**Product**
A waiter-shaped robot for restaurants. It follows magnetic tape on the floor, carries a tray of dishes from the kitchen to a table, waits, and returns.

**Who needs it**
Restaurants short of floor staff, who also want something children enjoy. Equipment dealers sell it, lay the tape and repair it on site with hand tools.

**Volume and supply**
- 200 a year.
- We have sheet-metal, machining, welding and paint shops. Outside firms cast, forge, extrude, print, plate, form and mould plastics and rubber, and build electronics.

**Carrying**
- 5 kg on a standard 420 x 290 mm canteen tray.
- Tray rim 640 to 800 mm above the floor, to suit dining tables.
- 100 N pressed down on the loaded tray's front edge must not tip the robot over.

**Moving**
- 0.5 m/s with dishes, at least 0.7 m/s when returning.
- Floor tape 30 to 50 mm wide; ramps up to 1:12; wet tile.
- Turns on the spot, with nothing more than 550 mm from the turning centre.
- An 8 hour shift on one charge, under way for half of it.

**Size**
- At most 700 mm wide and 1,350 mm high.
- At most 55 kg empty, so that two people can lift it over a step.

**Safety**
- Latching emergency stop to ISO 13850.
- Halts within 0.5 m from top speed on level floor, loaded, also when power fails; then holds on the ramp.
- Stops for people and things in its way.
- A chair or foot pushed against the base with 100 N does no damage.

**Daily life**
- 5 to 40 °C, mop water, spills, hair.
- When it is off, one person can wheel it aside.
- A dealer changes the batteries in 10 minutes, with the robot standing.
- A round, friendly head whose face can be read across the room.

---

**What the dining room asks**

I size for the brief's limits: 55 kg plus 5 kg of dishes, 589 N in all.
- A 1:12 ramp pulls back with 589 × 0.083 = 49 N; rolling adds about 9 N.
- The payload sits 384 mm ahead of the shoulders: 49 N × 0.384 = 19 N m. Pan, frame and arms add an estimated 11, and the hand on the front edge 100 N × 0.554 = 55. The arms must bear 85 N m.

**1. Turn about the middle**

Two driven wheels, 440 mm apart, stand at the centre of a round base, with two castors ahead and two behind. The pan's corner then swings at 486 mm. With the driven wheels at the back, 170 mm further from the tray, it would swing at 645 mm, over the limit of 550. The skirt is a circle of 610 mm, or 640 with its contact strip, so it sweeps no extra floor.

**2. Keep the driven wheels down**

Trailing castors touch the floor 170 mm ahead of the axle and 190 behind. At the foot of a ramp that would lift a rigid middle axle by 170 × 0.083 × 190/360 = 7.5 mm. Each drive therefore sits on a 6 mm steel swing arm with 9 mm of travel each way. The coil spring's 50 N at 157 mm from the pivot gives 98 N at the axle, 80 mm from it. With the drive's own weight, each tyre presses with about 125 N.

**3. Motors and brakes**

- Each wheel has a 24 V, 25 W motor with a 20:1 gearhead. At 150 rpm, a 106 mm tyre runs at 0.83 m/s.
- Rated torque of 1.47 N m gives 55 N for the pair, and 3 N m peak gives 113 N. The ramp's 58 N is slightly above rated, for a few seconds.
- Spring-applied brakes of 0.1 N m hold 2 × 0.1 × 20/0.053 = 75 N against 49 N.
- On wet tile (friction 0.3) braking unloads the arms, since their pivot is 44 mm up: 125/(1 + 0.3 × 44/80) = 107 N a tyre, so 64 N of grip.

A wheel straight on the gearhead's shaft would be simpler, but every sill would then knock the gears' bearings. Instead two sealed 6201 bearings carry the axle, with the tyre's middle 5 mm outside the outer one's centre. An Oldham coupling passes torque only.

**4. Weight low down**

Two 12 V, 22 Ah lead batteries give 528 Wh. The shift takes 4 h × 60 W + 4 h × 8 W = 272 Wh. Lithium would save about 8 kg, but here the weight is useful: without it the robot would tip 8 × 9.81 × 180/274 = 52 N sooner.

The batteries lie on their sides in an aluminium drawer, which slides on the lower deck's rails and comes out through a front hatch. The dealer undoes four hatch screws, one plug and two drawer screws.

**5. Fixed arms on a steel bar**

A rim at 717 mm suits the tables, so the arms need no motors; driven shoulders would hold up to 30 N m all day for nothing. Each arm is two stainless tubes, 25 × 1.5 mm. At the shoulder's screw holes the section modulus is about 430 mm³: 42,500/430 = 99 MPa, or 67,000/430 = 156 if the hand presses on a corner, against some 210 at yield.

The upper arms pass through a 48.3 mm stainless cross bar, so the plastic pods round the joint don't carry the moment alone. The ABS elbows do carry theirs alone: 100 N × 0.373 + 49 N × 0.203 = 47 N m for the pair, plus the pan's weight. Two split clamps grip the bar on a 30 mm square steel mast. In each, the front ear is screwed solid and the rear M6, at 8 N m, pulls with 6.7 kN. By leverage the bar feels up to 13 kN, and friction holds 2 × 0.15 × 13,300 × 0.024 = 96 N m. If half is lost in bending the cap, the pair still holds 96. A screw into the bar sets the tray level.

Hanging the arms on the torso would put 85 N m into a plastic shell.

**6. A skin that may vary**

Skirt, torso and head are rotomoulded in rigid PVC, 3.5 mm thick: large hollow shapes, at a volume that doesn't justify injection tools of that size. Rigid PVC is rare in this process, as it decomposes near its melting heat: a grade has to be settled with the moulder, and tried, before release. The process wants even walls and generous radii, and its sizes scatter. So the structure stands by itself and the shells are fixed to it with room to vary:
- the bar passes 56 mm holes, with 3.8 mm to spare all round;
- the neck collar slides in the torso;
- the skirt's hangers have radial slots, which take up 3 mm more or less in its radius;
- a rubber ring covers the joint at the waist.

**7. Seeing and stopping**

- A row of Hall sensors at 20 mm pitch, 208 mm ahead of the axle, lies across the tape. Their bracket is aluminium, which lets the field through.
- An ultrasonic pair looks ahead at 410 mm, and four infrared sensors under the tray at about 680 mm. Two more there look sideways and are heeded in turns, when the tray's corners swing out to 486 mm and nothing else would see a person beside them.
- The stop button drops the drive relay and both brake relays. That opens two contacts in each motor's circuit and closes the brakes.
- A contact strip round the hem does the same. Without it, a bag or foot below the sensors would be noticed only when a wheel slows.
- A third key position lifts the brakes for pushing.

**8. Leads**

Base leads climb in two looms through the waist to the boards on the mast, behind the back door. The tray's lead runs inside the left arm. Rubber grommets line the holes in decks and bar, and power plugs differ in kind from signal plugs.

**Making**
- Chassis (5 mm steel), decks, brackets, mast plates: laser-cut, bent where needed. The mast is welded.
- Hatch, door, head cover: formed ABS. Visor: formed smoked acrylic.
- Backing strips: printed PA12, since each follows a curved shell. Hatch frame, tyres and waist ring: moulded.
- Pods, elbows, hands: turned and milled ABS.
- Axles, housings, hubs, pillars: turned.
- Bought: gearmotors, couplings, bearings, castors, batteries, pan, sensors, contact strip, switches.

**Assembly**
1. Build both drives on their swing arms.
2. Fit castors, sensors and hangers to the chassis; add pillars, lower deck and battery straps.
3. Put in the springs and pin the drives on from below; add the upper deck.
4. Bolt on the mast with its boards.
5. Lower the skirt, with its contact strip bonded on, and draw the strip's lead up through the left loom hole. Lower the torso, and screw each from below.
6. Slide the bar through, clamp it, and build the arms outward over the tray's lead. Fit pan and frame.
7. Drop in the neck collar, set the head on its dowel and put the eyes in from behind. Drive one M8 through the crown, then fit the touch switch.
8. Slide in the drawer; close hatch, door and cover.

A drive comes out downward after one pin, one screw and its three plugs at the driver board.

**Check against the brief**
The model that follows lacks four changes asked for here: the larger base, range sensors low in its skirt, the warning against leaning, and a hand release for the brakes. The first three hold up its release, since people could be hurt.
- Payload, 5 kg on a 420 × 290 tray: met for room, as the pan is 428 × 318 inside its rim, and for the steel tubes; the ABS elbows and hands are to be tested for creep.
- Rim height: met, 717 mm. Width and height: met, 640 and 1,202 mm. Turning reach: met, 486 mm.
- Speed: met on level floor, 0.83 m/s; down ramps the 0.5 m/s set below is under the 0.7 asked for when returning. That stays open: more spring force on the driven wheels and stronger brakes have to be worked out, or the buyer has to be asked to allow 0.5. Up ramps the empty robot needs 540 × 0.083 + 8 = 53 N of the rated 55; to be tested. Tape: to be tested.
- Shift: met on paper with new batteries, 272 of 0.7 × 528 = 370 Wh, as the controller takes no more orders once 70% is drawn; to be tested on aged batteries.
- Mass: estimated at 42 kg; to be weighed, with 13 kg in hand. The larger base and its ballast would take all of that, up to the limit of 55 kg.
- Ramp: met for holding, with 75 N of brake and 64 N of wet grip against 49 N; the climb needs more than rated torque, so heating is to be tested.
- Stopping, also when power fails, as springs apply the brakes: 0.83² × 60/(2 × 64) = 0.32 m on wet level tile, plus what the brakes' delay and the rotors' inertia add; to be tested. Down a wet ramp only 64 − 49 = 15 N is left, and it needs about 1.4 m. So a floor card before each descent sets the controller to 0.5 m/s, also when returning, and one past the foot lifts the limit: 0.5² × 60/(2 × 15) = 0.5 m, plus the brakes' delay. The dealer lays the first card 1 m before the edge. Its reader rides 236 mm behind the axle, the front castors touch 170 ahead of it, and slowing takes (0.83² − 0.5²) × 60/(2 × 64) = 0.21 m, so 0.62 m is the least. A robot that comes up the same tape reads the first card too, and would stay at 0.5 m/s on the level; so another card, 0.2 m further from the edge, lifts the limit again. The stop is to be tested wet, since a tenth less grip makes it 0.9 m.
- Front edge, 100 N: with 42 kg over the axle it tips at (412 × 170 − 49 × 104)/274 = 237 N, less as it rocks forward. By the time the driven wheels lift, it leans by 9/170 = 0.053, and (412 × 154 − 49 × 142)/312 = 181 N is left; to be tested. The drive springs lift the rear castors much sooner, near 80 N. It won't bear a person who leans on the tray. So a warning forbids leaning: the paint shop stencils it in black on the torso's front, above the tray and between the scarf's ends. It isn't in the model yet. The ballast asked for next would raise the 181 to (540 × 154 − 49 × 142)/312 = 244 N.
- Sideways push at head height: missed, as about 412 × 130/1,055 = 51 N tips it once the castors trail 20 mm inward. The skirt leaves no room for wider castors. So skirt and chassis must grow toward the 700 mm allowed, contact strip included: with castors 190 mm out, and the spare 13 kg spent on larger parts and low ballast, it would take 540 × 170/1,055 = 87 N; to be tested. The dome and its joint at the waist, the hangers, the hatch and the ballast's place have to be worked out for that.
- Obstacles: missed for low ones. Bags and feet below the sensors are noticed only when they press the contact strip. It spans 28 to 56 mm above the floor: bare toes below that, and bags that hang above it, are still noticed only when a wheel slows. From full speed it still rolls 0.32 m after a touch, so the blow on a foot is to be tested, as are the blind spots of all sensors, those at the tray's sides included. Range sensors must go low in the larger skirt. How many cover its width has to be worked out, and at what height they take neither floor nor ramp for an obstacle.
- Knock of 100 N on the base: hangers met, even if one takes it all: 100 × 46/37.5 = 123 MPa at its screw holes, against 235 at yield; shell and contact strip to be tested.
- Emergency stop: it latches and cuts the drives; conformity to be assessed.
- Wheeling by hand: met while the key is held at "push", with an estimated 25 N, but not with the batteries out, when the brakes stay on. For that they need a hand release.
- Battery change in 10 minutes, temperature, water and hair, legible face: to be tested.

design.py (build123d, millimetres) builds the pieces and their assembly, and ends with product, the parts list, where each made piece names the folder of its shop programs. Its other words: bodies: what moves as one, the first standing still; joins: how the copies of a body hold; joints: a tree, each at 0 in the pose drawn; stops: copies that meet at the end of a range; couples: gears, screws, belts and cables; rolls: how it runs on the floor; springs: their two ends; cables: drawn only; order: each copy with the way it comes from, and how far; show: about six seconds of the product at work; along: threaded on before the wire is fixed; carries: the load of its use; yearly: how many are made in a year; spec: the ratings, loads, sizes and flows of such a product; drives: what moves each axis; tools: tool points with their payload; unit: two parts of one bought reducer or screw. Part 1 of 4:

FILE: design.py
"""Tape-guided restaurant waiter: two sprung drive wheels under a domed skirt, fixed arms that hold a steel pan. It faces -y; its left is +x."""

import functools
import math

from build123d import *


SIDES = (1, -1)  # left, right
X, Y, Z = Vector(1, 0, 0), Vector(0, 1, 0), Vector(0, 0, 1)
BASE = (Align.CENTER, Align.CENTER, Align.MIN)
TOP = (Align.CENTER, Align.CENTER, Align.MAX)
CLEAR = {3: 3.4, 4: 4.5, 5: 5.5, 6: 6.6, 8: 9}  # ISO 273, medium
PITCH = {3: 0.5, 4: 0.7, 5: 0.8, 6: 1, 8: 1.25}

WALL = 3.5
SEAM = 1.2  # gap round a cover
BOND = 0.15  # glue line
BACKING = 6  # thickness of the strips behind the covers
RIB_PLAY, RIB_T, RIB_SUNK = 0.1, 0.9, 2.2  # the visor's strips have a rib in its routed seam; a formed cover needs all of its seam
CUTTER_R = 3  # corners of the routed openings
SUNK_HEAD = 6.72  # ISO 10642 M3
INSERT_D, INSERT_L, INSERT_SUNK = 4, 4, 0.2

# Skirt: a dome of circles, whose centres wander back toward the waist
SKIRT_R, SKIRT_Z, HEM_Z, DOME_H, DOME_SHIFT, DOME_FULLNESS = 305, 25, 37, 286, 62, 1.8
HEM = ((SKIRT_Z, 297), (27, 301), (31.5, 304))  # z, radius
LIP_R, SKIRT_SCREW_R, RIVET_NUT_D, RIVET_NUT_HEAD = 275, 286, 9, 1
CONTACT_T, CONTACT_Z, CONTACT_LEAD = 15, (28, 56), (30, 303, 48)  # the contact strip round the hem, and where its lead goes in
HATCH_W, HATCH_Z = 300, (76, 184)
HATCH_SCREWS = [(s * 139, z) for s in SIDES for z in (88, 172)]
HATCH_LAP, HATCH_LEDGE, HATCH_FRAME_T, DRAFT = 16, (28, 12.5), 4.2, 1  # the frame behind the hatch, before its draft: under the skirt, and inside the opening at the sides and along it
SEAL_AT, SEAL_W, SEAL_T = 2, 4, 1.4  # foam tape of 2, squeezed 30%
BLEND, BLEND_EDGE = 18, 1  # the cove between torso and skirt

# Torso: rows of half width, z at the side, front y and z, back y and z, fullness
TORSO_Z, DECK_Z = 219, 868
WAIST = (144, 262, -53, 262, 146, 262, 2.4)
CHEST = (194, 815, -34, 815, 252, 815, 2.4)
TORSO_FOOT = ((129, TORSO_Z, -42, TORSO_Z, 128, TORSO_Z, 2.4), (133, 221, -46, 221, 132, 221, 2.4), (136, 225.5, -49, 225.5, 135, 225.5, 2.4), (137.5, 231, -50, 231, 137, 231, 2.4))
SHOULDERS = (
    CHEST,
    (195, 831, -33, 828, 253, 831, 2.4),
    (192, 847, -31, 839, 250, 847, 2.4),
    (185, 860, -27, 847, 243, 861, 2.35),
    (174, 869, -22, 851, 233, 871, 2.3),
    (162, 872, -15, 851, 222, 875, 2.2),  # the rim, which dips at the front like a collar
    (151, 869, -8, 848, 212, 872, 2.1),
    (141, 863, -1, 848, 205, 867, 2.05),  # the groove inside it
    (130, 861, 5, 854, 198, 864, 2),
    (118, 864, 12, 862, 192, 865, 2),
    (105, 867, 22, 866, 186, 867, 2),
    (92, DECK_Z, 34, DECK_Z, 180, DECK_Z, 2),
)
WAIST_HOLE = (146.5, 0, -53.8, 0, 153.5, 0, 2.4)  # the skirt's opening round the torso
FLOOR_HOLE, FLOOR_HOLE_Y = (196, 126, 55), 53
TORSO_SCREWS, TORSO_HOLE_D, DRIVER_WAY_D = [(0, -26), *((s * 112, 66) for s in SIDES)], 7, 14  # driven from below with the drawer out, past the motors and through chassis and lower deck
DOOR_W, DOOR_H, DOOR_Z = 200, 310, 503
DOOR_SCREWS = [(s * 91, t * 146) for s in SIDES for t in (1, 0, -1)]
DOOR_STRIP = (80, 114)
DISPLAY_Z, DISPLAY_HOLE, METER_Z, METER_HOLE = 796, (62, 24), 700, (46, 24)
PANEL = {"key": (70, 752, 22), "stop": (-70, 752, 22), "button": (0, 748, 16), "charger": (70, 324, 16), "fuse": (-70, 324, 16)}  # x, z, thread
CHARGE_FLAP = (40, 22, 8)  # over the charging socket
PANEL_PLAY = 0.3  # IEC 60947-5-1: 22.3 and 16.3
SONAR_Z, SONAR_PITCH, SONAR_D = 410, 26, 16

# Neck and head
NECK_Y, NECK_D, NECK_WALL = 118, 100, 2
NECK_PLAY = 1.5  # the collar stands on the mast, and the torso slides on it as it warms; the gap vents the torso
HEAD_R, HEAD_Z, HEAD_FLAT = 147, 1055, 138
NECK_TOP = HEAD_Z - HEAD_FLAT
EAR_DROOP, EAR_ROOT, EAR_TIP, EAR_EDGE, EAR_BLEND = 8, (118, 75), (181, 27), 6, 5  # root and tip: along the ear's axis, radius
VISOR_W, VISOR_Z, VISOR_ARCH, VISOR_R = 168, (-77, 9), (9, 10), 8
VISOR_SCREWS = [(s * 76, z) for s in SIDES for z in (-70, 3)]
COVER_W, COVER_Z = 176, (-85, 72)
COVER_SCREWS = [(s * 80, z) for s in SIDES for z in (-77, 64)]
COVER_STRIP, VISOR_STRIP = (70, 100), (67, 96)
TOUCH_D, CROWN = 19, Rot(10, 0, 0)  # the switch on the crown leans forward
NECK_HOLES_Y = NECK_SCREW_Y, NECK_CABLE_Y, NECK_DOWEL_Y = -24, 8, 31  # the screw is driven through the crown before the touch switch goes in
NECK_CABLE_D, NECK_OPENING, DOWEL_D, DOWEL_L = 24, 32, 6, 16  # the grommet passes the eye lead's plug
HEAD_HOLES = (CLEAR[8], NECK_OPENING, DOWEL_D + 0.2)
EYE_X, EYE_Z, EYE_FACE, MATRIX, MATRIX_H, DOT_PITCH, DOT_D = 38, -32, -100, 60, 8, 7.5, 6
HEART = ("........", ".XX..XX.", "XXXXXXXX", "XXXXXXXX", ".XXXXXX.", "..XXXX..", "...XX...", "........")

# Arms
ARM_X, SHOULDER_Y, SHOULDER_Z, ARM_DROP, UPPER_ARM, FOREARM = 252, 110, 808, 25, 200, 209
TUBE_D, TUBE_WALL, SOCKET_D, PASSAGE_D = 25, 1.5, 25.25, 21  # EN ISO 1127 D4 tube: 25 +-0.125 and 48.3 +-0.24
BAR_D, BAR_WALL, BAR_PAST, BAR_SOCKET_D, BAR_EYE_D = 48.3, 2, 18, 49, 25.25
BAR_HOLE_D, BAR_HOLE_Z = 56, SHOULDER_Z  # the moulded torso may come out 3.8 taller or shorter
END_PLAY = 1  # between a sawn end and the floor of its socket
POD_R, POD_NOSE, ELBOW_R, HAND_R, HAND_WRIST, HAND_TIP, HAND_NOSE_R, MOUTH_R = 50, 64, 39, 34, 37, 64, 12, 14.5
POD_STOP, ELBOW_STOP, HAND_STOP, ELBOW_PASSAGE, HAND_PASSAGE = 27, 7, 8, 4, 10  # where the sockets end, from each centre
POD_SCREWS, ELBOW_SCREW, HAND_SCREW = (0, 42), 22, 20  # along the tube, from each centre
POD_SEAT, SCREW_SEAT, COUNTERBORE_D, PIN_HOLE_D = 36, 17, 9.5, 5.5  # the heads' seats from the tube's axis
POD_SET_AT, POD_SET_TILT, SET_SUNK, ELBOW_PLUG_DEPTH = 15, 20, 6, 3
WIRE_HOLE_D, WIRE_SLOT, WIRE_AT, BAR_WIRE_X, BAR_WIRE_D = 9, 8, 9, 70, 28  # the bar's hole passes the tray lead's plug
HAND_FLAT, HAND_BOLTS, HAND_WIRE, HAND_WIRE_D = 30, (-10, 15), 2, 11
HAND_INSERT_D, HAND_INSERT_L, HAND_INSERT_HOLE = 6, 8, 12
ARM_WAY = Vector(0, -math.cos(math.radians(ARM_DROP)), -math.sin(math.radians(ARM_DROP)))
ARM_UP = ARM_WAY.cross(X)
ELBOW_Y, ELBOW_Z = SHOULDER_Y + UPPER_ARM * ARM_WAY.Y, SHOULDER_Z + UPPER_ARM * ARM_WAY.Z
HAND_Y = ELBOW_Y - FOREARM

# Pan, its frame and what it carries
PAN_W, PAN_D, PAN_H, PAN_R, PAN_RIM, PAN_BEAD, PAN_WALL, PAN_Y = 450, 340, 22, 34, 11, 4, 0.8, -274
PAD_D, PAD_H, STUD_D, STUD_L, STUD_FLANGE = 20, 2, 4, 16, 5.5  # studs under the pan, through rubber washers
FRAME_T, FRAME_W, FRAME_Y, FRAME_BAR, FRAME_BEAM = 6, 380, (-423, -150), 22, 56
FRAME_Z = ELBOW_Z - HAND_FLAT
PAN_Z = FRAME_Z + PAD_H
SLOT_X, SLOT_Z, SLOT_H = ARM_X - PAN_W / 2 - 1.5, PAN_Z + PAN_H - PAN_BEAD / 2 - ELBOW_Z, 6  # the rim's groove in each hand
PADS = [(s * (FRAME_W - FRAME_BAR) / 2, PAN_Y + t * 110) for s in SIDES for t in SIDES]
RANGERS, RANGER, RANGER_EARS = (-165, -55, 55, 165), (31, 14, 13), 38
RANGER_Y = FRAME_Y[0] + RANGER[1] / 2
SIDE_RANGERS = [(s * (FRAME_W - RANGER[1]) / 2, -350) for s in SIDES]  # these look outward, under the hands
RANGER_SCREWS = [(x + s * RANGER_EARS / 2, RANGER_Y) for x in RANGERS for s in SIDES] + [(x, y + s * RANGER_EARS / 2) for x, y in SIDE_RANGERS for s in SIDES]
TRAY_W, TRAY_D, TRAY_H, TRAY_WALL, TRAY_HANDLE, TRAY_Y, LINER = 378, 288, 21, 2, 211, -284, (332, 242, 0.4, 6)
BOWLS, POT, CHOPSTICKS = ((-106, -250), (-110, -372), (12, -368)), (10, -246), (134, 141)

# Chassis and decks
CHASSIS_R, CHASSIS_Z, CHASSIS_T = 268, 70, 5  # M5 screws engage one diameter
CHASSIS_TOP = CHASSIS_Z + CHASSIS_T
CHASSIS_WINDOWS = ((-174, -82), (66, 208))  # under the batteries, which they vent
PILLAR_L, PILLAR_AF, PILLAR_STUD, PILLAR_TAP, RELIEF_D, RELIEF_L = 65, 14, 16, 16, 6.2, 2.5
PILLARS = [(s * 135, t * 112) for s in SIDES for t in SIDES]
LOWER_T, UPPER_T, DECK_W = 3, 8, 300
LOWER_Z = CHASSIS_TOP + PILLAR_L
LOWER_TOP = LOWER_Z + LOWER_T
DECK_TOP = TORSO_Z - RIVET_NUT_HEAD
UPPER_Z = DECK_TOP - UPPER_T
CASTORS = [(s * 150, y) for s in SIDES for y in (170, -190)]  # the front pair stands forward, toward the tray
CASTOR_LOBE_R, CASTOR_ROOM_R = 38, 48.5  # of the chassis over a front castor, and of the skirt's lip round it
CASTOR_D, CASTOR_W, CASTOR_TRAIL, CASTOR_PLATE, CASTOR_T, CASTOR_HOLES = 50, 20, 20, 50, 2.5, 38
BATTERY, TERMINAL, BATTERY_GAP = (181, 77, 167), (76, 27, 157), 50  # 12 V 22 Ah AGM block, M5 terminals; the two lie on their sides, top to top
SHEET_T, DRAWER_Y, DRAWER_Z = 2, 10, 95  # the drawer clears the motors at the top of their travel, and passes the hatch's frame
DRAWER_HALF, DRAWER_L = BATTERY[0] / 2 + 1 + SHEET_T, 2 * BATTERY[2] + BATTERY_GAP + 4 * SHEET_T
DRAWER_FRONT, DRAWER_BACK = DRAWER_Y - DRAWER_L / 2, DRAWER_Y + DRAWER_L / 2
DRAWER_FLANGE, DRAWER_END, DRAWER_EARS, DRAWER_LIP, DRAWER_GRIP = 108, (130, 40), (236, 22), 46, (90, 24)
DRAWER_SCREW_X, DRAWER_SCREW_Z, CLINCH_D = 109, 124, 6.4
RAIL_X, RAIL_END_X, RAIL_TIE, RAIL_NOSE = (96, 162), 124, 20, 27  # the lower deck's two sides are the drawer's rails
STRAP_W, STRAP_HALF, STRAP_PLAY = 28, 113, 2
FOAM, FOAM_X = (30, BATTERY_GAP, 25), 62  # 60 long until it is squeezed between the batteries
LUG_TURN, LEAD_FUSE, BATTERY_PLUG, BATTERY_PLUG_Z, POLE_PITCH = 135, (40, 22, 13), (40, 18, 10), 109, 7.2
LEAD_CLIP, LEAD_CLIP_X, LEAD_CLIPS_Y = (11, 14, 8), 102, (-30, -160)
LOOM_CLAMP, LOOM_CLAMP_AT = (32, 10, 46), (145, -60)
SENSOR_Y, SENSOR_Z, SENSOR_HALF, SENSOR_W, SENSOR_SCREW_X = -208, 18, 100, 44, 112
READER_Y, READER_D, READER_Z, READER_L = 236, 30, 25, 75
SPEAKER_AT, SPEAKER_HOLES, SPEAKER_D = (196, 108), 42, 46
HANGER_T, HANGER_W, HANGER_SCREW_R, HANGER_HOLES, HANGER_EYE, HANGER_CORNER = 3, 36, 246, 18, (13, 7), 14
HANGER_TURNS = (-30, 70, 110, 210)  # none is at the nose, where a foot meets only the shell with its contact strip
LOOM_HOLES, LOOM_D = [(s * 68, 46) for s in SIDES], 32
MOTOR_HOLES, SENSOR_HOLE, GROMMET_D = [(s * 127, 34) for s in SIDES], (78, SENSOR_Y + 4), 24  # each closed grommet passes the plugs of its leads

# Wheel drives
TRACK, WHEEL_D, WHEEL_W, RIM_D, RIM_BORE, WEB_T = 440, 106, 32, 88, 78, 11
AXLE_Z = WHEEL_D / 2
GEAR_X, GEAR_SQUARE, GEAR_L, GEAR_OFFSET, GEAR_PCD, GEAR_BOSS, GEAR_RATIO = 164, 80, 42, 15, 94, 34, 20  # 80 mm parallel-shaft gearhead; its motor lies ahead of the axle
GEAR_SHAFT_D, GEAR_SHAFT_L, KEY, KEY_L, MOTOR_D, MOTOR_L = 10, 32, 4, 10, 66, 78
BRAKE_D, BRAKE_L, ENCODER_D, ENCODER_L = 52, 24, 40, 12
GEAR_SCREWS = [(s * GEAR_PCD / 8**0.5, GEAR_OFFSET + t * GEAR_PCD / 8**0.5) for s in SIDES for t in SIDES]
BEARING_D, BEARING_OD, BEARING_W, BEARING_AT, RING_D = 12, 32, 10, 36, 18.4  # 6201-2RS; places count outward from the gearhead's face
BEARING_END = BEARING_AT + 2 * BEARING_W
WHEEL_END = (TRACK + WHEEL_W) / 2 - GEAR_X
HOUSING_D, FLANGE_D, FLANGE_T, FLANGE_PCD, CAP_PCD, CAP_BORE = 46, 64, 5.5, 55, 39, 26
COLLAR_D, JOURNAL_D, SEAT_D, HUB_KEYWAY = 17, 12.01, 11.98, 7.8  # the journal is m5
COUPLING_D, COUPLING_AT, COUPLING_HUB_L, DISC_L, DISC_PLAY, TENON_W, TENON_H = 25, 8, 9, 10, 0.2, 6, 3.5  # Oldham coupling, size 25
DOG_W = TENON_W - 0.1  # the axle's dogs, which slide in the bought disc's slot
SWING_T, SWING_INNER_X, PIVOT_Y, PIVOT_Z, PIVOT_D, BUSH_D, SWING_HALF = 6, 120, -80, 44, 8, 10, 18
FORK_T, FORK_W, FORK_SCREWS = 3, 32, 22
FORK_X, FORK_GAP = (SWING_INNER_X + GEAR_X + SWING_T) / 2, GEAR_X + SWING_T - SWING_INNER_X + 2.8
POST_X, POST_Y, POST_D, POST_L, POST_GUIDE_D, POST_GUIDE_L, POST_TAP = 146, 77, 10, 115, 16, 69, 13
TAB_Z, TAB_LEG, TAB_HALF, TAB_HOLE_D, TAB_HOLE_Y = 44, 21, 19, 14, POST_Y + 1  # the arm's tab ends the wheel's rise on the chassis, and its droop on the post's washer
SPRING_Z = TAB_Z + SWING_T
SPRING_WIRE, SPRING_D, SPRING_COILS, SPRING_FREE, SPRING_L = 1.8, 22, 14, 144, LOWER_Z - SPRING_Z  # 50 N: 125 N on each tyre; on wet tile (friction 0.3) the two brake with 64 N
SWING_RANGE = (-6.53, 6.53)  # 9 mm each way at the wheel: a 1:12 ramp needs 7.5

# Mast
MAST, MAST_WALL, MAST_Y, PLATE_T, CHEEK_T, CHEEK_X, NECK_PLATE_D, NECK_PLATE_T = 30, 2, 85, 6, 3, 38, 95.5, 8
COLLAR_Z, KEY_WAY_D = SHOULDER_Z + 46, 11.5  # the clamps' screws are driven through the neck plate
CLAMP_X, CLAMP_T, CLAMP_L, CLAMP_R, CLAMP_EAR, CLAMP_GAP, CLAMP_SCREWS, CLAMP_BORE = 25, 15, 84, 32, 16, 2, 66, 48.6  # the shoulder bar's two split clamps
MAST_Z, SADDLE_Z = DECK_TOP + PLATE_T, SHOULDER_Z - CLAMP_R - PLATE_T
FOOT_W, FOOT_Y, GUSSET = 84, (20, 110), (42, 90)
FOOT_SCREWS = [(s * 30, y) for s in SIDES for y in (32, 98)]
CLAMP_BOLTS = [(s * CLAMP_X, SHOULDER_Y - t * CLAMP_SCREWS / 2) for t in SIDES for s in SIDES]  # the front pair first
CARRIER_W, CARRIER_EDGE = 136, 10

BOARD_T, STANDOFF_D, STANDOFF_L = 1.6, 4.2, 10
BOARD_LEVELS = POWER_Z, DRIVER_Z, MAIN_Z = 400, 484, 590  # on the mast, behind the back door
MAIN_SIZE, MAIN_HOLES = (150, 120), [(x, t * 36) for x in (-52, 0, 52) for t in SIDES]
MAIN_SOCKETS = {
    "left drive": ("XH", 6, -61, -50), "tape": ("XH", 8, -37, -50), "speaker": ("XH", 5, -15, -50), "supply": ("VH", 8, 15, -50), "reader": ("XH", 4, 41, -50), "right drive": ("XH", 6, 61, -50), "hem": ("XH", 2, -50, 0),
    "tray": ("XH", 8, -57, 50), "display": ("XH", 4, -35, 50), "button": ("XH", 2, -21, 50), "eyes": ("XH", 6, -4, 50), "meter": ("XH", 3, 15, 50), "switches": ("VH", 6, 38, 50), "sonar": ("XH", 4, 63, 50),
}
RADIO_AT = (62, 0)
POWER_SIZE, POWER_HOLES = (110, 76), [(s * 49, t * 32) for s in SIDES for t in SIDES]
POWER_SOCKETS = {
    "battery": ("XT", 2, 35, 26), "charger": ("VH", 5, 8, 26), "supply": ("VH", 8, -24, 26), "left drive": ("VH", 4, -45, 0), "right drive": ("VH", 4, 45, 0),
}
FUSE_AT, BREAKER_AT, RELAY_AT, RELAY = (22, 2), (20, -22), (-18, -18), (22.5, 16.5, 19)
DRIVER_SIZE, DRIVER_HOLES, DRIVER_X = (64, 76), [(s * 26, t * 32) for s in SIDES for t in SIDES], 34
BRAKE_RELAY_AT = (20, 0)
DRIVER_SOCKETS = {"supply": ("VH", 4, 2, -28), "motor": ("VH", 2, 0, -10), "brake": ("VH", 3, 22, -19), "encoder": ("XH", 4, 0, 10), "control": ("XH", 6, 0, 27)}
TAPE_SIZE, TAPE_HOLES, HALL_PITCH = (186, 40), [(s * 60, t * 14) for s in SIDES for t in SIDES], 20
TAPE_SOCKETS = {"control": ("XH", 8, 78, 4)}
EYE_SIZE, EYE_HOLES = (138, 64), [(0, t * 24) for t in SIDES]
EYE_SOCKETS = {"control": ("XH", 6, 52, 0), "touch": ("XH", 4, -52, 0)}
SOCKET = {"XH": (2.5, 4.9, 5.8, 7, 10), "VH": (3.96, 3.9, 8.5, 9.4, 16.5), "XT": (5, 5.2, 5.2, 10, 18)}  # JST and Amass XT30: pitch, ends, depth, header's and plug's height


def spread(a, b):
    """Four places, a by b apart."""
    return [(s * a / 2, t * b / 2) for s in SIDES for t in SIDES]


def on_circle(d, count, start=90):
    return [(d / 2 * math.cos(a), d / 2 * math.sin(a)) for a in (math.radians(start + k * 360 / count) for k in range(count))]


def at(origin, z_dir=Z, x_dir=None):
    return Plane(origin=Vector(origin), z_dir=z_dir, x_dir=x_dir).location


def turned(profile):
    """A body of revolution about z. The outline's points are (r, z), or (r, z, R) at the end of an arc."""
    with BuildPart() as body:
        with BuildSketch(Plane.XZ):
            with BuildLine():
                for a, b in zip(profile, [*profile[1:], profile[0][:2]]):
                    RadiusArc(a[:2], b[:2], -b[2]) if len(b) > 2 else Line(a[:2], b)
            make_face()
        revolve(axis=Axis.Z)
    return body.part


def bent(line, t, plane):
    """The section of sheet t thick, bent at an inside radius of t, that lies to the left of the line."""
    points = [Vector(p) for p in line]
    ways = [(b - a).normalized() for a, b in zip(points, points[1:])]
    lefts = [Z.cross(w) for w in (ways[0], *ways, ways[-1])]
    inner = [p + (a + b) * (t / (1 + a.dot(b))) for p, a, b in zip(points, lefts, lefts[1:])]
    with BuildSketch() as section:
        Polygon(*points, *inner[::-1], align=None)
        for k in range(1, len(points) - 1):
            to_left = ways[k - 1].cross(ways[k]).Z > 0
            for corner, radius in ((points[k], t * (1 + to_left)), (inner[k], t * (2 - to_left))):
                fillet(section.vertices().sort_by_distance(corner)[0], radius)
    return plane * section.sketch


def bore(place, d, depth, point=False):
    """The room of a hole that runs from the place along its z; with a drill's point if it is blind."""
    return place * turned([(0, 0), (d / 2, 0), (d / 2, depth), (0, depth + point * d / 2 / math.tan(math.radians(59)))])


# ---------------------------------------------------------------- the skin

def level(z, r, y=0):
    return (r, z, y - r, z, y + r, z, 2)


def finer(rows):
    """The rows, with one more on a smooth curve between each two."""
    ends = [tuple(3 * a - 3 * b + c for a, b, c in zip(*three)) for three in (rows[:3], rows[:-4:-1])]
    padded, out = [ends[0], *rows, ends[1]], [rows[0]]
    for k, row in enumerate(rows[1:]):
        out += [tuple((9 * (b + c) - a - d) / 16 for a, b, c, d in zip(*padded[k:k + 4])), row]
    return tuple(out)


DOME = tuple(level(HEM_Z + DOME_H * (1 - c**DOME_FULLNESS) ** (1 / DOME_FULLNESS), SKIRT_R * c, DOME_SHIFT * (1 - c)) for c in (math.cos(math.radians(a)) for a in range(0, 76, 3)))
SKIRT = ((*(level(*row) for row in HEM), DOME[0]), DOME)  # bands of rows, each lofted by itself
TORSO = (TORSO_FOOT, (TORSO_FOOT[-1], WAIST), (WAIST, CHEST), finer(SHOULDERS))
SKIRT_SIDE, TORSO_SIDE = 1, 2


def ring(half, z_side, front, z_front, back, z_back, fullness, count=32):
    """The points of one row, from the middle of the back."""
    points = []
    for k in range(count):
        c, s = -math.sin(k * math.tau / count), math.cos(k * math.tau / count)
        r = (abs(c) ** fullness + abs(s) ** fullness) ** (-1 / fullness)
        points.append(Vector(half * r * c, (front + back) / 2 + (back - front) / 2 * r * s, z_side + (z_back - z_front) / 2 * s + ((z_back + z_front) / 2 - z_side) * s * s))
    return points


def loop(points):
    return Wire([Edge.make_spline(points, periodic=True, parameters=list(range(len(points) + 1)))])


@functools.cache
def sections(bands, depth):
    """Each row's outline, so deep under the skin. The first and the last stay flat."""
    rows = [bands[0][0], *(row for band in bands for row in band[1:])]
    grid, wires = [ring(*row) for row in rows], {}
    for i, points in enumerate(grid):
        sunk = []
        for j, p in enumerate(points):
            up = sum(((grid[k + 1][j] - grid[k][j]).normalized() for k in (i - 1, i) if 0 <= k < len(grid) - 1), Vector())
            q = p - (points[(j + 1) % len(points)] - points[j - 1]).cross(up).normalized() * depth
            sunk.append(Vector(q.X, q.Y, p.Z + (depth if i == 0 else -depth)) if i in (0, len(grid) - 1) else q)
        wires[rows[i]] = loop(sunk)
    return wires


@functools.cache
def side_face(bands, k, depth=0):
    return Shell.make_loft([sections(bands, depth)[row] for row in bands[k]]).face()


def skin(bands, depth):
    wires = sections(bands, depth)
    return [side_face(bands, k, depth) for k in range(len(bands))], Face(wires[bands[0][0]]), Face(wires[bands[-1][-1]])


def solid_body(bands, depth=0):
    sides, floor, roof = skin(bands, depth)
    return Solid(Shell([*sides, floor, roof])).fix()


def hollow_body(bands, floor_hole, roof_hole):
    """The shell, WALL thick, with an opening in its floor and one in its roof."""
    faces = []
    for depth in (0, WALL):
        sides, floor, roof = skin(bands, depth)
        faces += sides
        for end, hole, lower in ((floor, floor_hole, depth == 0), (roof, roof_hole, depth > 0)):
            hole = Pos(0, 0, end.center().Z) * hole
            faces.append(end.cut(hole).face())
            if lower:
                faces += Shell.extrude(hole.wire(), Z * WALL).faces()
    return Solid(Shell(faces)).fix()


def layer(bands, k, outer, inner):
    """What lies between two depths under band k."""
    rims = [Shell.make_loft([sections(bands, depth)[row] for depth in (outer, inner)]).face() for row in (bands[k][0], bands[k][-1])]
    return Solid(Shell([side_face(bands, k, outer), side_face(bands, k, inner), *rims])).fix()


def spot(bands, k, start, way):
    """Where a line from outside meets band k, as a place whose z is the skin's normal and whose y points up."""
    point, normal = side_face(bands, k).find_intersection_points(Axis(start, way))[0]
    normal = Vector(normal.X * (abs(point.X) > 1), normal.Y, normal.Z) * (1 if normal.dot(way) < 0 else -1)
    return at(point, normal, Z.cross(normal))


def on_head(x, z, way):
    """A place on the ball, toward the front (-1) or the back (1); its x points to the nearer ear."""
    point = Vector(x, way * math.sqrt(HEAD_R**2 - x * x - z * z), z)
    return at(point, point, point.cross(X * x).cross(point))


def on_back(x, z):
    return spot(TORSO, TORSO_SIDE, (x, 400, z), -Y)


def under(place, radius):
    """How deep under a place on the torso a flat ring of that radius meets the inside of the wall."""
    starts = [(place * Pos(x, y, -20)).position for x, y in on_circle(2 * radius, 12)]
    inside = side_face(TORSO, TORSO_SIDE, WALL)
    return 20.1 - min((hit - p).length for p in starts for hit, normal in inside.find_intersection_points(Axis(p, Plane(place).z_dir)))


HEAD = Pos(0, NECK_Y, HEAD_Z)
DOOR, DISPLAY, METER = (on_back(0, z) for z in (DOOR_Z, DISPLAY_Z, METER_Z))
SONAR = spot(TORSO, TORSO_SIDE, (0, -200, SONAR_Z), Y)
PANEL_SPOTS = {name: on_back(x, z) for name, (x, z, d) in PANEL.items()}
HATCH_SPOTS = [spot(SKIRT, SKIRT_SIDE, (x, -400, z), Y) for x, z in HATCH_SCREWS]
DOOR_SPOTS = [spot(TORSO, TORSO_SIDE, (DOOR * Pos(-x, y, 50)).position, -Plane(DOOR).z_dir) for x, y in DOOR_SCREWS]
VISOR_SPOTS = [on_head(x, z, -1) for x, z in VISOR_SCREWS]
COVER_SPOTS = [on_head(x, z, 1) for x, z in COVER_SCREWS]
DOWN = Rot(180, 0, 0)
FRONT = Plane.XZ  # x to the left, y up, z toward the front


def opening(width, heights, gap=0):
    """A routed opening, or with a gap the square-cornered cover that lies in it."""
    with BuildSketch() as outline:
        with Locations((0, sum(heights) / 2)):
            Rectangle(width - 2 * gap, heights[1] - heights[0] - 2 * gap)
        if not gap:
            fillet(outline.vertices(), CUTTER_R)
    return outline.sketch


def visor_outline(gap=0):
    (low, high), half = VISOR_Z, VISOR_W / 2 - gap
    with BuildSketch() as outline:
        with BuildLine():
            ThreePointArc((-half, low + gap), (0, low + gap - VISOR_ARCH[0]), (half, low + gap))
            Line((half, low + gap), (half, high - gap))
            ThreePointArc((half, high - gap), (0, high - gap + VISOR_ARCH[1]), (-half, high - gap))
            Line((-half, high - gap), (-half, low + gap))
        make_face()
        fillet(outline.vertices(), VISOR_R - gap)
    return outline.sketch


def countersink(place):
    return place * turned([(0, -WALL - 1), (CLEAR[3] / 2, -WALL - 1), (CLEAR[3] / 2, (CLEAR[3] - SUNK_HEAD) / 2), (SUNK_HEAD / 2 + 1, 1), (0, 1)])


def through_wall(place, d):
    return bore(place * Pos(0, 0, 2) * DOWN, d, WALL + BACKING + 4)


def waist_hole():
    return Face(loop(ring(*WAIST_HOLE)))


def floor_hole():
    return Pos(0, FLOOR_HOLE_Y) * RectangleRounded(*FLOOR_HOLE)


def neck_hole():
    return Pos(0, NECK_Y) * Circle(NECK_D / 2 + NECK_PLAY)


def chassis_hole():
    with BuildSketch() as outline:
        Circle(LIP_R)
        with Locations(*CASTORS[1::2]):
            Circle(CASTOR_ROOM_R)
    return outline.sketch


SKIRT_HOLES = [on_circle(2 * SKIRT_SCREW_R, 1, turn)[0] for turn in HANGER_TURNS]


def make_skirt():
    shell = hollow_body(SKIRT, chassis_hole(), Pos(0, FLOOR_HOLE_Y) * Circle(30))
    hatch = FRONT * opening(HATCH_W, HATCH_Z)
    with BuildPart() as skirt:
        add(shell)
        extrude(Pos(0, 0, TORSO_Z) * waist_hole(), DOME_H, dir=Z, mode=Mode.SUBTRACT)
        extrude(hatch, 2 * SKIRT_R, dir=-Y, mode=Mode.SUBTRACT)
        with Locations(at(CONTACT_LEAD, Y)):
            Cylinder(3, 6 * WALL, mode=Mode.SUBTRACT)
        with Locations(*[(x, y, SKIRT_Z) for x, y in SKIRT_HOLES]):
            Cylinder(RIVET_NUT_D / 2, 2 * WALL + 2, mode=Mode.SUBTRACT)
    return skirt.part


def make_contact_strip():
    """Bonded to the foot of the dome. Its lower edge hangs free round the hem, so that it slides on from above and meets a low toe."""
    body = solid_body(SKIRT)
    with BuildPart() as strip:
        with Locations((0, 0, CONTACT_Z[0])):
            Cylinder(SKIRT_R + CONTACT_T, CONTACT_Z[1] - CONTACT_Z[0], align=BASE)
        fillet(strip.edges().filter_by(GeomType.CIRCLE), 5)
        with Locations((0, 0, HEM_Z + 3)):
            Cylinder(SKIRT_R + 0.5, HEM_Z, align=TOP, mode=Mode.SUBTRACT)
        add(body, mode=Mode.SUBTRACT)
    return strip.part


def make_hatch():
    half = FRONT * Pos(0, sum(HATCH_Z) / 2) * Rectangle(HATCH_W / 2 - SEAM, HATCH_Z[1] - HATCH_Z[0] - 2 * SEAM, align=(Align.MIN, Align.CENTER))
    sinks = [countersink(place) for place in HATCH_SPOTS[:2]]
    with BuildPart() as hatch:
        add(layer(SKIRT, SKIRT_SIDE, 0, WALL))
        extrude(half, 2 * SKIRT_R, dir=-Y, mode=Mode.INTERSECT)
        add(sinks, mode=Mode.SUBTRACT)
        mirror(about=Plane.YZ)
    return hatch.part


def patch(wall, outline, way, draft=0):
    """What lies of the wall behind the outline, seen along the way."""
    with BuildPart() as part:
        add(wall)
        extrude(outline, SKIRT_R + WALL, dir=way, taper=draft, mode=Mode.INTERSECT)
    return part.part


def backing(wall, plane, way, outline, spots, groove=None, thickness=BACKING, draft=0, rib=None):
    """A plate that is bonded behind an opening, with the holes for the cover's inserts. Without a rib, a jig in the opening holds it by these. wall gives what lies between two depths under the skin."""
    plate = patch(wall(WALL + BOND, WALL + BOND + thickness), plane * outline, way, draft)
    ribs = rib and patch(wall(RIB_SUNK, WALL + thickness / 2), plane * (rib & outline), way)
    holes = [through_wall(place, INSERT_D) for place in spots]
    with BuildPart() as part:
        add(plate)
        if ribs:
            add(ribs)
        if groove:
            add(groove, mode=Mode.SUBTRACT)
        if holes:
            add(holes, mode=Mode.SUBTRACT)
    return part.part


def hatch_band(outside, inside):
    """A band round the hatch's opening; each edge lies so far inside it, at the sides and along it."""
    with BuildSketch() as band:
        with Locations((0, sum(HATCH_Z) / 2)):
            for (x, z), mode in ((outside, Mode.ADD), (inside, Mode.SUBTRACT)):
                RectangleRounded(HATCH_W - 2 * x, HATCH_Z[1] - HATCH_Z[0] - 2 * z, max(CUTTER_R, -z), mode=mode)
    return band.sketch


def seal_room(depth, play=0):
    return patch(layer(SKIRT, SKIRT_SIDE, depth, WALL + SEAL_T), FRONT * hatch_band((SEAL_AT - play,) * 2, (SEAL_AT + SEAL_W + play,) * 2), -Y)


def make_hatch_frame(spots=HATCH_SPOTS):
    """With the seal, it keeps spills off the batteries behind the hatch."""
    return backing(functools.partial(layer, SKIRT, SKIRT_SIDE), FRONT, -Y, hatch_band((-HATCH_LAP,) * 2, HATCH_LEDGE), spots, seal_room(WALL - 1, 0.3), HATCH_FRAME_T, DRAFT)


def make_hatch_seal():
    return seal_room(WALL)


def on_dome(point):
    """The dome's skin above or below the point."""
    c = 0.5
    for _ in range(12):
        c = math.hypot(point.X, point.Y - DOME_SHIFT * (1 - c)) / SKIRT_R
    return Vector(point.X, point.Y, HEM_Z + DOME_H * (1 - c**DOME_FULLNESS) ** (1 / DOME_FULLNESS))


def blend_rails():
    """Rings round the waist: the top, five down the cove, and three back along the skirt."""
    waist, cuts = ring(*WAIST), []
    for k, (low, high) in enumerate(zip(waist, ring(*CHEST))):
        out, rise, crease = (waist[(k + 1) % len(waist)] - waist[k - 1]).cross(Z).normalized(), (high - low) / (high.Z - low.Z), low
        for _ in range(6):
            crease = low + rise * (on_dome(crease).Z - low.Z)
        top = crease + rise * BLEND + out * BOND
        seat = [on_dome(crease + out * reach) for reach in (BLEND, BLEND / 2, BOND)]
        ends = top + out * BLEND_EDGE, seat[-1] + (out + Z) * BLEND_EDGE, seat[0] + Z * 1.4 * BLEND_EDGE
        cuts.append([top, *(ends[0] * (1 - t) ** 2 + ends[1] * 2 * t * (1 - t) + ends[2] * t * t for t in (0, 0.25, 0.5, 0.75, 1)), *seat])
    return [list(points) for points in zip(*cuts)]


def blend_faces(wires):
    """Top edge, cove, lip, seat and bore."""
    return [Shell.make_loft(band).face() for band in (wires[:2], wires[1:6], wires[5:7], wires[6:], [wires[-1], wires[0]])]


def make_waist_blend():
    """Its lip lies on the skirt, and sheds what runs down the torso over the waist's gap."""
    faces = blend_faces([loop(points) for points in blend_rails()])
    with BuildPart() as blend:
        add(Solid(Shell(faces)).fix())
    return blend.part


def back_windows():
    return [(DOOR, opening(DOOR_W, (-DOOR_H / 2, DOOR_H / 2))), *((place, RectangleRounded(*size, CUTTER_R)) for place, size in ((DISPLAY, DISPLAY_HOLE), (METER, METER_HOLE)))]


def torso_holes():
    """Place and diameter of each round hole in the torso's wall."""
    return [*((PANEL_SPOTS[name], d + PANEL_PLAY) for name, (x, z, d) in PANEL.items()), *((SONAR * Pos(0, s * SONAR_PITCH / 2), SONAR_D + 0.2) for s in SIDES)]


def make_torso():
    shell = hollow_body(TORSO, floor_hole(), neck_hole())
    windows = [place * Pos(0, 0, 5) * outline for place, outline in back_windows()]
    holes = [through_wall(place, d) for place, d in torso_holes()]
    with BuildPart() as torso:
        add(shell)
        for window in windows:
            extrude(window, 50, dir=-Plane(DOOR).z_dir, mode=Mode.SUBTRACT)
        add(holes, mode=Mode.SUBTRACT)
        with Locations(at((0, SHOULDER_Y, BAR_HOLE_Z), X)):
            Cylinder(BAR_HOLE_D / 2, 2 * ARM_X, mode=Mode.SUBTRACT)
        with Locations(*[(x, y, TORSO_Z) for x, y in TORSO_SCREWS]):
            Cylinder(RIVET_NUT_D / 2, 2 * WALL + 2, mode=Mode.SUBTRACT)
    return torso.part


def make_door():
    """In the door's own frame: z out of the back."""
    wall = DOOR.inverse() * layer(TORSO, TORSO_SIDE, 0, WALL)
    half = Pos(0, 0, 5) * Rectangle(DOOR_W / 2 - SEAM, DOOR_H - 2 * SEAM, align=(Align.MAX, Align.CENTER))
    sinks = [countersink(DOOR.inverse() * place) for place in DOOR_SPOTS[:3]]
    with BuildPart() as door:
        add(wall)
        extrude(half, 50, dir=-Z, mode=Mode.INTERSECT)
        add(sinks, mode=Mode.SUBTRACT)
        mirror(about=Plane.YZ)
    return door.part


@functools.cache
def make_left_door_strip():
    """In the door's own frame."""
    outline = Pos(-sum(DOOR_STRIP) / 2, 0) * RectangleRounded(DOOR_STRIP[1] - DOOR_STRIP[0], DOOR_H + 10, 4)
    spots = [DOOR.inverse() * place for place in DOOR_SPOTS[:3]]
    return backing(lambda outer, inner: DOOR.inverse() * layer(TORSO, TORSO_SIDE, outer, inner), Pos(0, 0, -50), Z, outline, spots)


def make_right_door_strip():
    return mirror(make_left_door_strip(), Plane.YZ)


NECK_L = NECK_TOP - COLLAR_Z - 0.5


def make_neck_collar():
    with BuildPart() as collar:
        with BuildSketch():
            Circle(NECK_D / 2)
            Circle(NECK_D / 2 - NECK_WALL, mode=Mode.SUBTRACT)
        extrude(amount=NECK_L)
    return collar.part


def head_body(depth=0):
    """The ball with its ears and its flat seat, so deep under the skin."""
    slope = (EAR_ROOT[1] - EAR_TIP[1]) / (EAR_TIP[0] - EAR_ROOT[0])
    sunk = depth * math.hypot(1, slope)
    with BuildPart() as ear:
        with BuildSketch(Plane.XZ) as outline:
            Polygon((0, EAR_ROOT[0]), (EAR_ROOT[1] - sunk, EAR_ROOT[0]), (EAR_TIP[1] - sunk + slope * depth, EAR_TIP[0] - depth), (0, EAR_TIP[0] - depth), align=None)
            fillet(outline.vertices().group_by(Axis.Y)[-1].sort_by(Axis.X)[-1], EAR_EDGE - depth)
        revolve(axis=Axis.Z)
    with BuildPart() as head:
        Sphere(HEAD_R - depth, rotation=(0, 0, 90))
        with Locations(*[Rot(0, s * (90 + EAR_DROOP), 0) for s in SIDES]):
            add(ear.part)
        fillet([edge for edge in head.edges(Select.NEW) if edge.length > EAR_ROOT[1]], EAR_BLEND + depth)
        split(bisect_by=Plane.XY.offset(depth - HEAD_FLAT))
    return head.part


def make_head():
    outer, room = head_body(), head_body(WALL)
    visor, cover = FRONT * visor_outline(), FRONT * opening(COVER_W, COVER_Z)
    with BuildPart() as head:
        add(outer)
        extrude(visor, 2 * HEAD_R, dir=-Y, mode=Mode.SUBTRACT)
        extrude(cover, 2 * HEAD_R, dir=Y, mode=Mode.SUBTRACT)
        add(room, mode=Mode.SUBTRACT)
        with Locations(CROWN * Pos(0, 0, HEAD_R)):
            Cylinder((TOUCH_D + PANEL_PLAY) / 2, 4 * WALL, mode=Mode.SUBTRACT)
        with BuildSketch(Plane.XY.offset(-HEAD_FLAT)):
            neck_holes(HEAD_HOLES)
        extrude(amount=WALL + 1, mode=Mode.SUBTRACT)
    return head.part


def neck_holes(sizes, mode=Mode.ADD):
    for y, d in zip(NECK_HOLES_Y, sizes):
        with Locations((0, y)):
            add(Face(Wire.make_circle(d / 2)), mode=mode)


def ball_layer(outer, inner):
    with BuildPart() as wall:
        Sphere(HEAD_R - outer, rotation=(0, 0, 180))
        Sphere(HEAD_R - inner, rotation=(0, 0, 180), mode=Mode.SUBTRACT)
    return wall.part


def ball_patch(outline, way, holes):
    """A part of the ball's wall, cut along the way."""
    wall = patch(ball_layer(0, WALL), outline, way)
    with BuildPart() as part:
        add(wall)
        add(holes, mode=Mode.SUBTRACT)
    return part.part


def make_visor():
    return ball_patch(FRONT * visor_outline(SEAM), -Y, [through_wall(place, CLEAR[3]) for place in VISOR_SPOTS])


def make_head_cover():
    return ball_patch(FRONT * opening(COVER_W, COVER_Z, SEAM), Y, [countersink(place) for place in COVER_SPOTS])


def strip_outline(across, heights):
    return Pos(sum(across) / 2, sum(heights) / 2) * Rectangle(across[1] - across[0], heights[1] - heights[0])


@functools.cache
def make_left_cover_strip():
    """No higher than the opening through which it goes in."""
    return backing(ball_layer, FRONT, Y, strip_outline(COVER_STRIP, (COVER_Z[0] + RIB_PLAY, COVER_Z[1] - RIB_PLAY)), COVER_SPOTS[:2])


def make_right_cover_strip():
    return mirror(make_left_cover_strip(), Plane.YZ)


@functools.cache
def make_left_visor_strip():
    return backing(ball_layer, FRONT, -Y, strip_outline(VISOR_STRIP, (VISOR_Z[0] - 7, VISOR_Z[1] + 7)), VISOR_SPOTS[:2], rib=visor_outline(RIB_PLAY) - visor_outline(RIB_PLAY + RIB_T))


def make_right_visor_strip():
    return mirror(make_left_visor_strip(), Plane.YZ)


EYE_BOARD_Y = EYE_FACE + MATRIX_H
EYE_BRACKET_Y = EYE_BOARD_Y + BOARD_T + STANDOFF_L  # its back face


def make_eye_bracket():
    floor, knee, width, foot = WALL - HEAD_FLAT, 42, 28, 38
    section = bent([(EYE_BRACKET_Y - SHEET_T, EYE_Z + 32), (EYE_BRACKET_Y - SHEET_T, floor - EYE_BRACKET_Y + SHEET_T - knee), (-knee, floor), (0, floor)], SHEET_T, Plane.YZ)
    with BuildPart() as bracket:
        extrude(section, width / 2, both=True)
        with BuildSketch(Plane.XY.offset(floor)):
            Circle(foot)
        extrude(amount=SHEET_T)
        with BuildSketch(Plane.XY.offset(floor)):
            neck_holes(HEAD_HOLES)
        extrude(amount=SHEET_T, mode=Mode.SUBTRACT)
        with Locations(*[at((x, EYE_BRACKET_Y, EYE_Z + z), Y) for x, z in EYE_HOLES]):
            Hole(STANDOFF_D / 2, SHEET_T)
    return bracket.part


# ---------------------------------------------------------------- arms and tray frame

def flank(r, length):
    """The radius of an arc that leaves the widest circle r square and ends at the mouth, so far along."""
    return (length**2 + (r - MOUTH_R) ** 2) / (2 * (r - MOUTH_R))


HAND_FLANK = ((HAND_TIP - HAND_NOSE_R) ** 2 + HAND_R**2 - HAND_NOSE_R**2) / (2 * (HAND_R - HAND_NOSE_R))
HAND_BLEND = HAND_FLANK / (HAND_FLANK - HAND_NOSE_R)
ELBOW_MOUTH = math.sqrt(ELBOW_R**2 - MOUTH_R**2)
# Outlines from the closed end to the mouth, which lies toward +z
POD_OUTLINE = [(0, -POD_R), (POD_R, 0, POD_R), (MOUTH_R, POD_NOSE, flank(POD_R, POD_NOSE))]
ELBOW_OUTLINE = [(0, -ELBOW_R), (ELBOW_R, 0, ELBOW_R), (MOUTH_R, ELBOW_MOUTH, ELBOW_R)]
HAND_OUTLINE = [(0, -HAND_TIP), ((HAND_FLANK - HAND_R) * (HAND_BLEND - 1), (HAND_NOSE_R - HAND_TIP) * HAND_BLEND, HAND_NOSE_R), (HAND_R, 0, HAND_FLANK), (MOUTH_R, HAND_WRIST, flank(HAND_R, HAND_WRIST))]
LEAD = 0.5  # lead-in chamfers


def socket(mouth, stop, passage=None):
    """A tube's socket from the mouth down to its shoulder, and the wires' passage beyond."""
    rest = [(0, stop)] if passage is None else [(PASSAGE_D / 2, stop), (PASSAGE_D / 2, passage), (0, passage)]
    return [(SOCKET_D / 2 + LEAD, mouth), (SOCKET_D / 2, mouth - LEAD), (SOCKET_D / 2, stop), *rest]


def cross_screw(centre, way, seat, depth):
    """Counterbore, clearance hole and M5 thread for a screw whose head lies toward the way; the thread ends so deep past the tube's axis."""
    return [bore(at(centre + way * seat, way), COUNTERBORE_D, POD_R), bore(at(centre, way), CLEAR[5], seat), bore(at(centre, -way), 5, depth - 2), bore(at(centre, -way), 5 - PITCH[5], depth + 1, True)]


POD_THREADS, ELBOW_THREAD, HAND_THREAD = (38, 27), 27, 34
POD_SEATS = (POD_SEAT, SCREW_SEAT)


def pod_set_way(side):
    return Vector(side * math.cos(math.radians(POD_SET_TILT)), math.sin(math.radians(POD_SET_TILT)), 0)


def shoulder_pod(side):
    """z runs down the upper arm, y is up; the shoulder bar comes in along x."""
    screws = [hole for z, seat, depth in zip(POD_SCREWS, POD_SEATS, POD_THREADS) for hole in cross_screw(Z * z, Y, seat, depth)]
    way = pod_set_way(side)
    set_screw = [bore(at(Z * POD_SET_AT, way), 6, POD_R), bore(at(Z * POD_SET_AT + way * (POD_R - 2 - SET_SUNK), way), COUNTERBORE_D, POD_R)]
    egg, bar = turned(POD_OUTLINE + socket(POD_NOSE, -POD_STOP)), bore(at(X * side * (BAR_PAST + END_PLAY), X * -side), BAR_SOCKET_D, 2 * POD_R)
    with BuildPart() as pod:
        add(egg)
        add(bar, mode=Mode.SUBTRACT)
        for hole in screws + set_screw:
            add(hole, mode=Mode.SUBTRACT)
    return pod.part


def make_left_shoulder_pod():
    return shoulder_pod(1)


def make_right_shoulder_pod():
    return shoulder_pod(-1)


ELBOW_BEND = Vector(0, math.sin(math.radians(ARM_DROP)), -math.cos(math.radians(ARM_DROP)))  # toward the shoulder


def make_elbow_ball():
    """z runs along the forearm, y is up."""
    ball = turned(ELBOW_OUTLINE + socket(ELBOW_MOUTH, ELBOW_STOP, -ELBOW_PASSAGE))
    upper = [bore(at(ELBOW_BEND * ELBOW_STOP, ELBOW_BEND), SOCKET_D, ELBOW_R), bore(at(ELBOW_BEND * -ELBOW_PASSAGE / 2, ELBOW_BEND), PASSAGE_D - 1, ELBOW_R)]
    screws = [hole for way in (Z, ELBOW_BEND) for hole in cross_screw(way * ELBOW_SCREW, X, SCREW_SEAT, ELBOW_THREAD)]
    fishing_hole = bore(at((0, 0, 0), Y), 8, ELBOW_R + 1)
    with BuildPart() as elbow:
        add(ball)
        for hole in [*upper, *screws, fishing_hole]:
            add(hole, mode=Mode.SUBTRACT)
    return elbow.part


def hand(side):
    """z runs back along the forearm, y is down."""
    egg = turned(HAND_OUTLINE + socket(HAND_WRIST, HAND_STOP, -HAND_PASSAGE))
    holes = cross_screw(Z * HAND_SCREW, -Y, SCREW_SEAT, HAND_THREAD)
    holes += [bore(at((0, HAND_FLAT, -z), -Y), HAND_INSERT_D, HAND_INSERT_HOLE, True) for z in HAND_BOLTS]
    holes += [bore(at((0, HAND_FLAT, -HAND_WIRE), -Y), HAND_WIRE_D, HAND_FLAT - 5)]
    with BuildPart() as pod:
        add(egg)
        with Locations((0, HAND_FLAT + 5, 0)):
            Box(2 * HAND_R, 10, 2 * HAND_TIP, mode=Mode.SUBTRACT)  # seat of the tray frame
        with Locations((-side * (SLOT_X + 10), -SLOT_Z, 0)):
            Box(20, SLOT_H, 2 * HAND_TIP, mode=Mode.SUBTRACT)
        for hole in holes:
            add(hole, mode=Mode.SUBTRACT)
    return pod.part


def make_left_hand():
    return hand(1)


def make_right_hand():
    return hand(-1)


# Tubes: ends along z, and each cross hole's z, direction, diameter and whether it goes through both walls
UPPER_ARM_ENDS = (END_PLAY - POD_STOP, UPPER_ARM - ELBOW_STOP - END_PLAY)
UPPER_ARM_HOLES = [*((z, Y, PIN_HOLE_D, True) for z in POD_SCREWS), (UPPER_ARM - ELBOW_SCREW, X, PIN_HOLE_D, True)]
FOREARM_ENDS = (ELBOW_STOP + END_PLAY, FOREARM - HAND_STOP - END_PLAY)

FOREARM_HOLES = [(ELBOW_SCREW, X, PIN_HOLE_D, True), (FOREARM - HAND_SCREW, Y, PIN_HOLE_D, True)]
BAR_ENDS = (-ARM_X - BAR_PAST, ARM_X + BAR_PAST)
BAR_HOLES = [*((s * ARM_X, way, d, True) for s in SIDES for way, d in ((Vector(ARM_WAY.Y, ARM_WAY.Z), BAR_EYE_D), (Vector(ARM_UP.Y, ARM_UP.Z), PIN_HOLE_D))), (BAR_WIRE_X, -Y, BAR_WIRE_D, False), (CLAMP_X, Y, 6.1, False)]


def tube(d, wall, ends, holes):
    with BuildPart() as part:
        with BuildSketch(Plane.XY.offset(ends[0])):
            Circle(d / 2)
            Circle(d / 2 - wall, mode=Mode.SUBTRACT)
        extrude(amount=ends[1] - ends[0])
        for z, way, size, both in holes:
            with Locations(at(Z * z - way * d * both, way)):
                Cylinder(size / 2, d * (1 + both), align=BASE, mode=Mode.SUBTRACT)
    return part.part


def make_upper_arm():
    """The slot is open at the end, so that the tube slides into the shoulder over a lead that is laid already."""
    drilled = tube(TUBE_D, TUBE_WALL, UPPER_ARM_ENDS, UPPER_ARM_HOLES)
    with BuildPart() as arm:
        add(drilled)
        with BuildSketch(Plane.YZ):
            with Locations((0, -POD_STOP)):
                SlotCenterToCenter(2 * (POD_STOP + WIRE_AT), WIRE_SLOT, rotation=90)
        extrude(amount=-TUBE_D, mode=Mode.SUBTRACT)
    return arm.part


def make_forearm():
    return tube(TUBE_D, TUBE_WALL, FOREARM_ENDS, FOREARM_HOLES)


def make_shoulder_bar():
    """The upper arms pass through its ends, so that the tray's moment goes from steel to steel."""
    return tube(BAR_D, BAR_WALL, BAR_ENDS, BAR_HOLES)


def make_tray_frame():
    """A ring for the pads, a beam from hand to hand, and a spine that props the front bar."""
    beam_y, depth = HAND_Y - HAND_WIRE, FRAME_Y[1] - FRAME_Y[0]
    with BuildPart() as frame:
        with BuildSketch() as plan:
            with Locations((0, sum(FRAME_Y) / 2)):
                Rectangle(FRAME_W, depth)
                Rectangle(FRAME_W - 2 * FRAME_BAR, depth - 2 * FRAME_BAR, mode=Mode.SUBTRACT)
            with Locations((0, beam_y)):
                Rectangle(2 * ARM_X + 24, FRAME_BEAM)
                Rectangle(FRAME_BEAM, beam_y - FRAME_Y[0], align=(Align.CENTER, Align.MAX))
            fillet(plan.vertices(), 8)
            with Locations(*[(s * ARM_X, HAND_Y - y) for s in SIDES for y in HAND_BOLTS]):
                Circle(CLEAR[5] / 2, mode=Mode.SUBTRACT)
            with Locations((ARM_X, beam_y)):
                Circle(WIRE_HOLE_D / 2, mode=Mode.SUBTRACT)
                Rectangle(FRAME_BAR, FRAME_T, align=(Align.MIN, Align.CENTER), mode=Mode.SUBTRACT)  # the lead is laid in from the side
            with Locations(*PADS):
                Circle(CLEAR[STUD_D] / 2, mode=Mode.SUBTRACT)
            with Locations(*RANGER_SCREWS):
                Circle(3 / 2, mode=Mode.SUBTRACT)
        extrude(amount=FRAME_T)
    return frame.part


# ---------------------------------------------------------------- chassis

POSTS = [(s * POST_X, POST_Y) for s in SIDES]
CASTOR_SCREWS = [(x + u, y + v) for x, y in CASTORS for u, v in spread(CASTOR_HOLES, CASTOR_HOLES)]
HANGERS = [Rot(0, 0, turn) for turn in HANGER_TURNS]
HANGER_SCREWS = [tuple((turn * Pos(HANGER_SCREW_R, s * HANGER_HOLES / 2)).position)[:2] for turn in HANGERS for s in SIDES]
FORK_HOLES = [(s * FORK_X + t * FORK_SCREWS / 2, PIVOT_Y) for s in SIDES for t in SIDES]
SENSOR_SCREWS = [(x, SENSOR_Y + y) for x, y in spread(2 * SENSOR_SCREW_X, 22)]
SPEAKER_SCREWS = [(SPEAKER_AT[0] + u, SPEAKER_AT[1] + v) for u, v in spread(SPEAKER_HOLES, SPEAKER_HOLES)]


def make_chassis_plate():
    with BuildPart() as plate:
        with BuildSketch():
            Circle(CHASSIS_R)
            with Locations(*CASTORS[1::2]):
                Circle(CASTOR_LOBE_R)
            with BuildSketch(mode=Mode.SUBTRACT) as slot:  # motors, bearing housings, wheels and springs
                with Locations((0, -GEAR_OFFSET / 2)):
                    Rectangle(2 * GEAR_X + 28, GEAR_SQUARE + GEAR_OFFSET + 20)
                Rectangle(TRACK, FLANGE_D + 8)
                Rectangle(TRACK + WHEEL_W + 22, 26)
                with Locations(*[(s * TRACK / 2, 0) for s in SIDES]):
                    Rectangle(WHEEL_W + 6, WHEEL_D + 8)
                with Locations(*[(x, 0) for x, y in POSTS]):
                    Rectangle(SPRING_D + 6, POST_Y + SPRING_D / 2 + 2, align=(Align.CENTER, Align.MIN))
                fillet(slot.vertices(), 3)
            for front, back in CHASSIS_WINDOWS:
                with Locations((0, (front + back) / 2)):
                    RectangleRounded(2 * DRAWER_HALF, back - front, 16, mode=Mode.SUBTRACT)
            with Locations((-SPEAKER_AT[0], SPEAKER_AT[1])):
                Circle(SPEAKER_D / 2, mode=Mode.SUBTRACT)  # vent
            for places, d in ((PILLARS, CLEAR[8]), ([SPEAKER_AT], SPEAKER_D), ([(0, READER_Y)], READER_D + 0.5), ([SENSOR_HOLE], LOOM_D), (TORSO_SCREWS[1:], DRIVER_WAY_D),
                              (CASTOR_SCREWS + HANGER_SCREWS + FORK_HOLES, 5), (SENSOR_SCREWS, 4), (SPEAKER_SCREWS, 3)):
                with Locations(*places):
                    Circle(d / 2, mode=Mode.SUBTRACT)
        extrude(amount=CHASSIS_T)
    return plate.part


DECK_D = 2 * PILLARS[0][1] + 28


NOSE_Y = DRAWER_FRONT + SHEET_T + LOWER_T  # the back of the rails' noses


def make_lower_deck():
    """A U whose sides carry the battery drawer and seat the springs. Their noses are bent down: they lead the drawer in, stop it, and take its screws."""
    (inner, outer), start, tie = RAIL_X, NOSE_Y + 3 * LOWER_T, DRAWER_BACK + LOWER_T
    half = [(RAIL_END_X, start), (outer, -DECK_D / 2), (outer, DECK_D / 2), (RAIL_END_X, tie + RAIL_TIE)]
    noses = [bent([(NOSE_Y, LOWER_Z - RAIL_NOSE), (NOSE_Y, LOWER_Z), (start, LOWER_Z)], LOWER_T, Plane.YZ.offset(x)) for x in (inner, -RAIL_END_X)]
    with BuildPart() as deck:
        with BuildSketch(Plane.XY.offset(LOWER_Z)) as plan:
            Polygon(*half, *[(-x, y) for x, y in half[::-1]], align=None)
            Rectangle(2 * inner, 2 * tie, mode=Mode.SUBTRACT)
            fillet([corner for corner in plan.vertices() if corner.Y > start + 1], 6)
            for places, d in ((PILLARS, CLEAR[8]), (MOTOR_HOLES, GROMMET_D), (TORSO_SCREWS[1:], DRIVER_WAY_D), (POSTS, CLEAR[5])):
                with Locations(*places):
                    Circle(d / 2, mode=Mode.SUBTRACT)
        extrude(amount=LOWER_T)
        for nose in noses:
            extrude(nose, RAIL_END_X - inner, dir=X)
        with Locations(*[at((s * DRAWER_SCREW_X, NOSE_Y, DRAWER_SCREW_Z), Y) for s in SIDES]):
            Hole(CLINCH_D / 2, LOWER_T)
    return deck.part
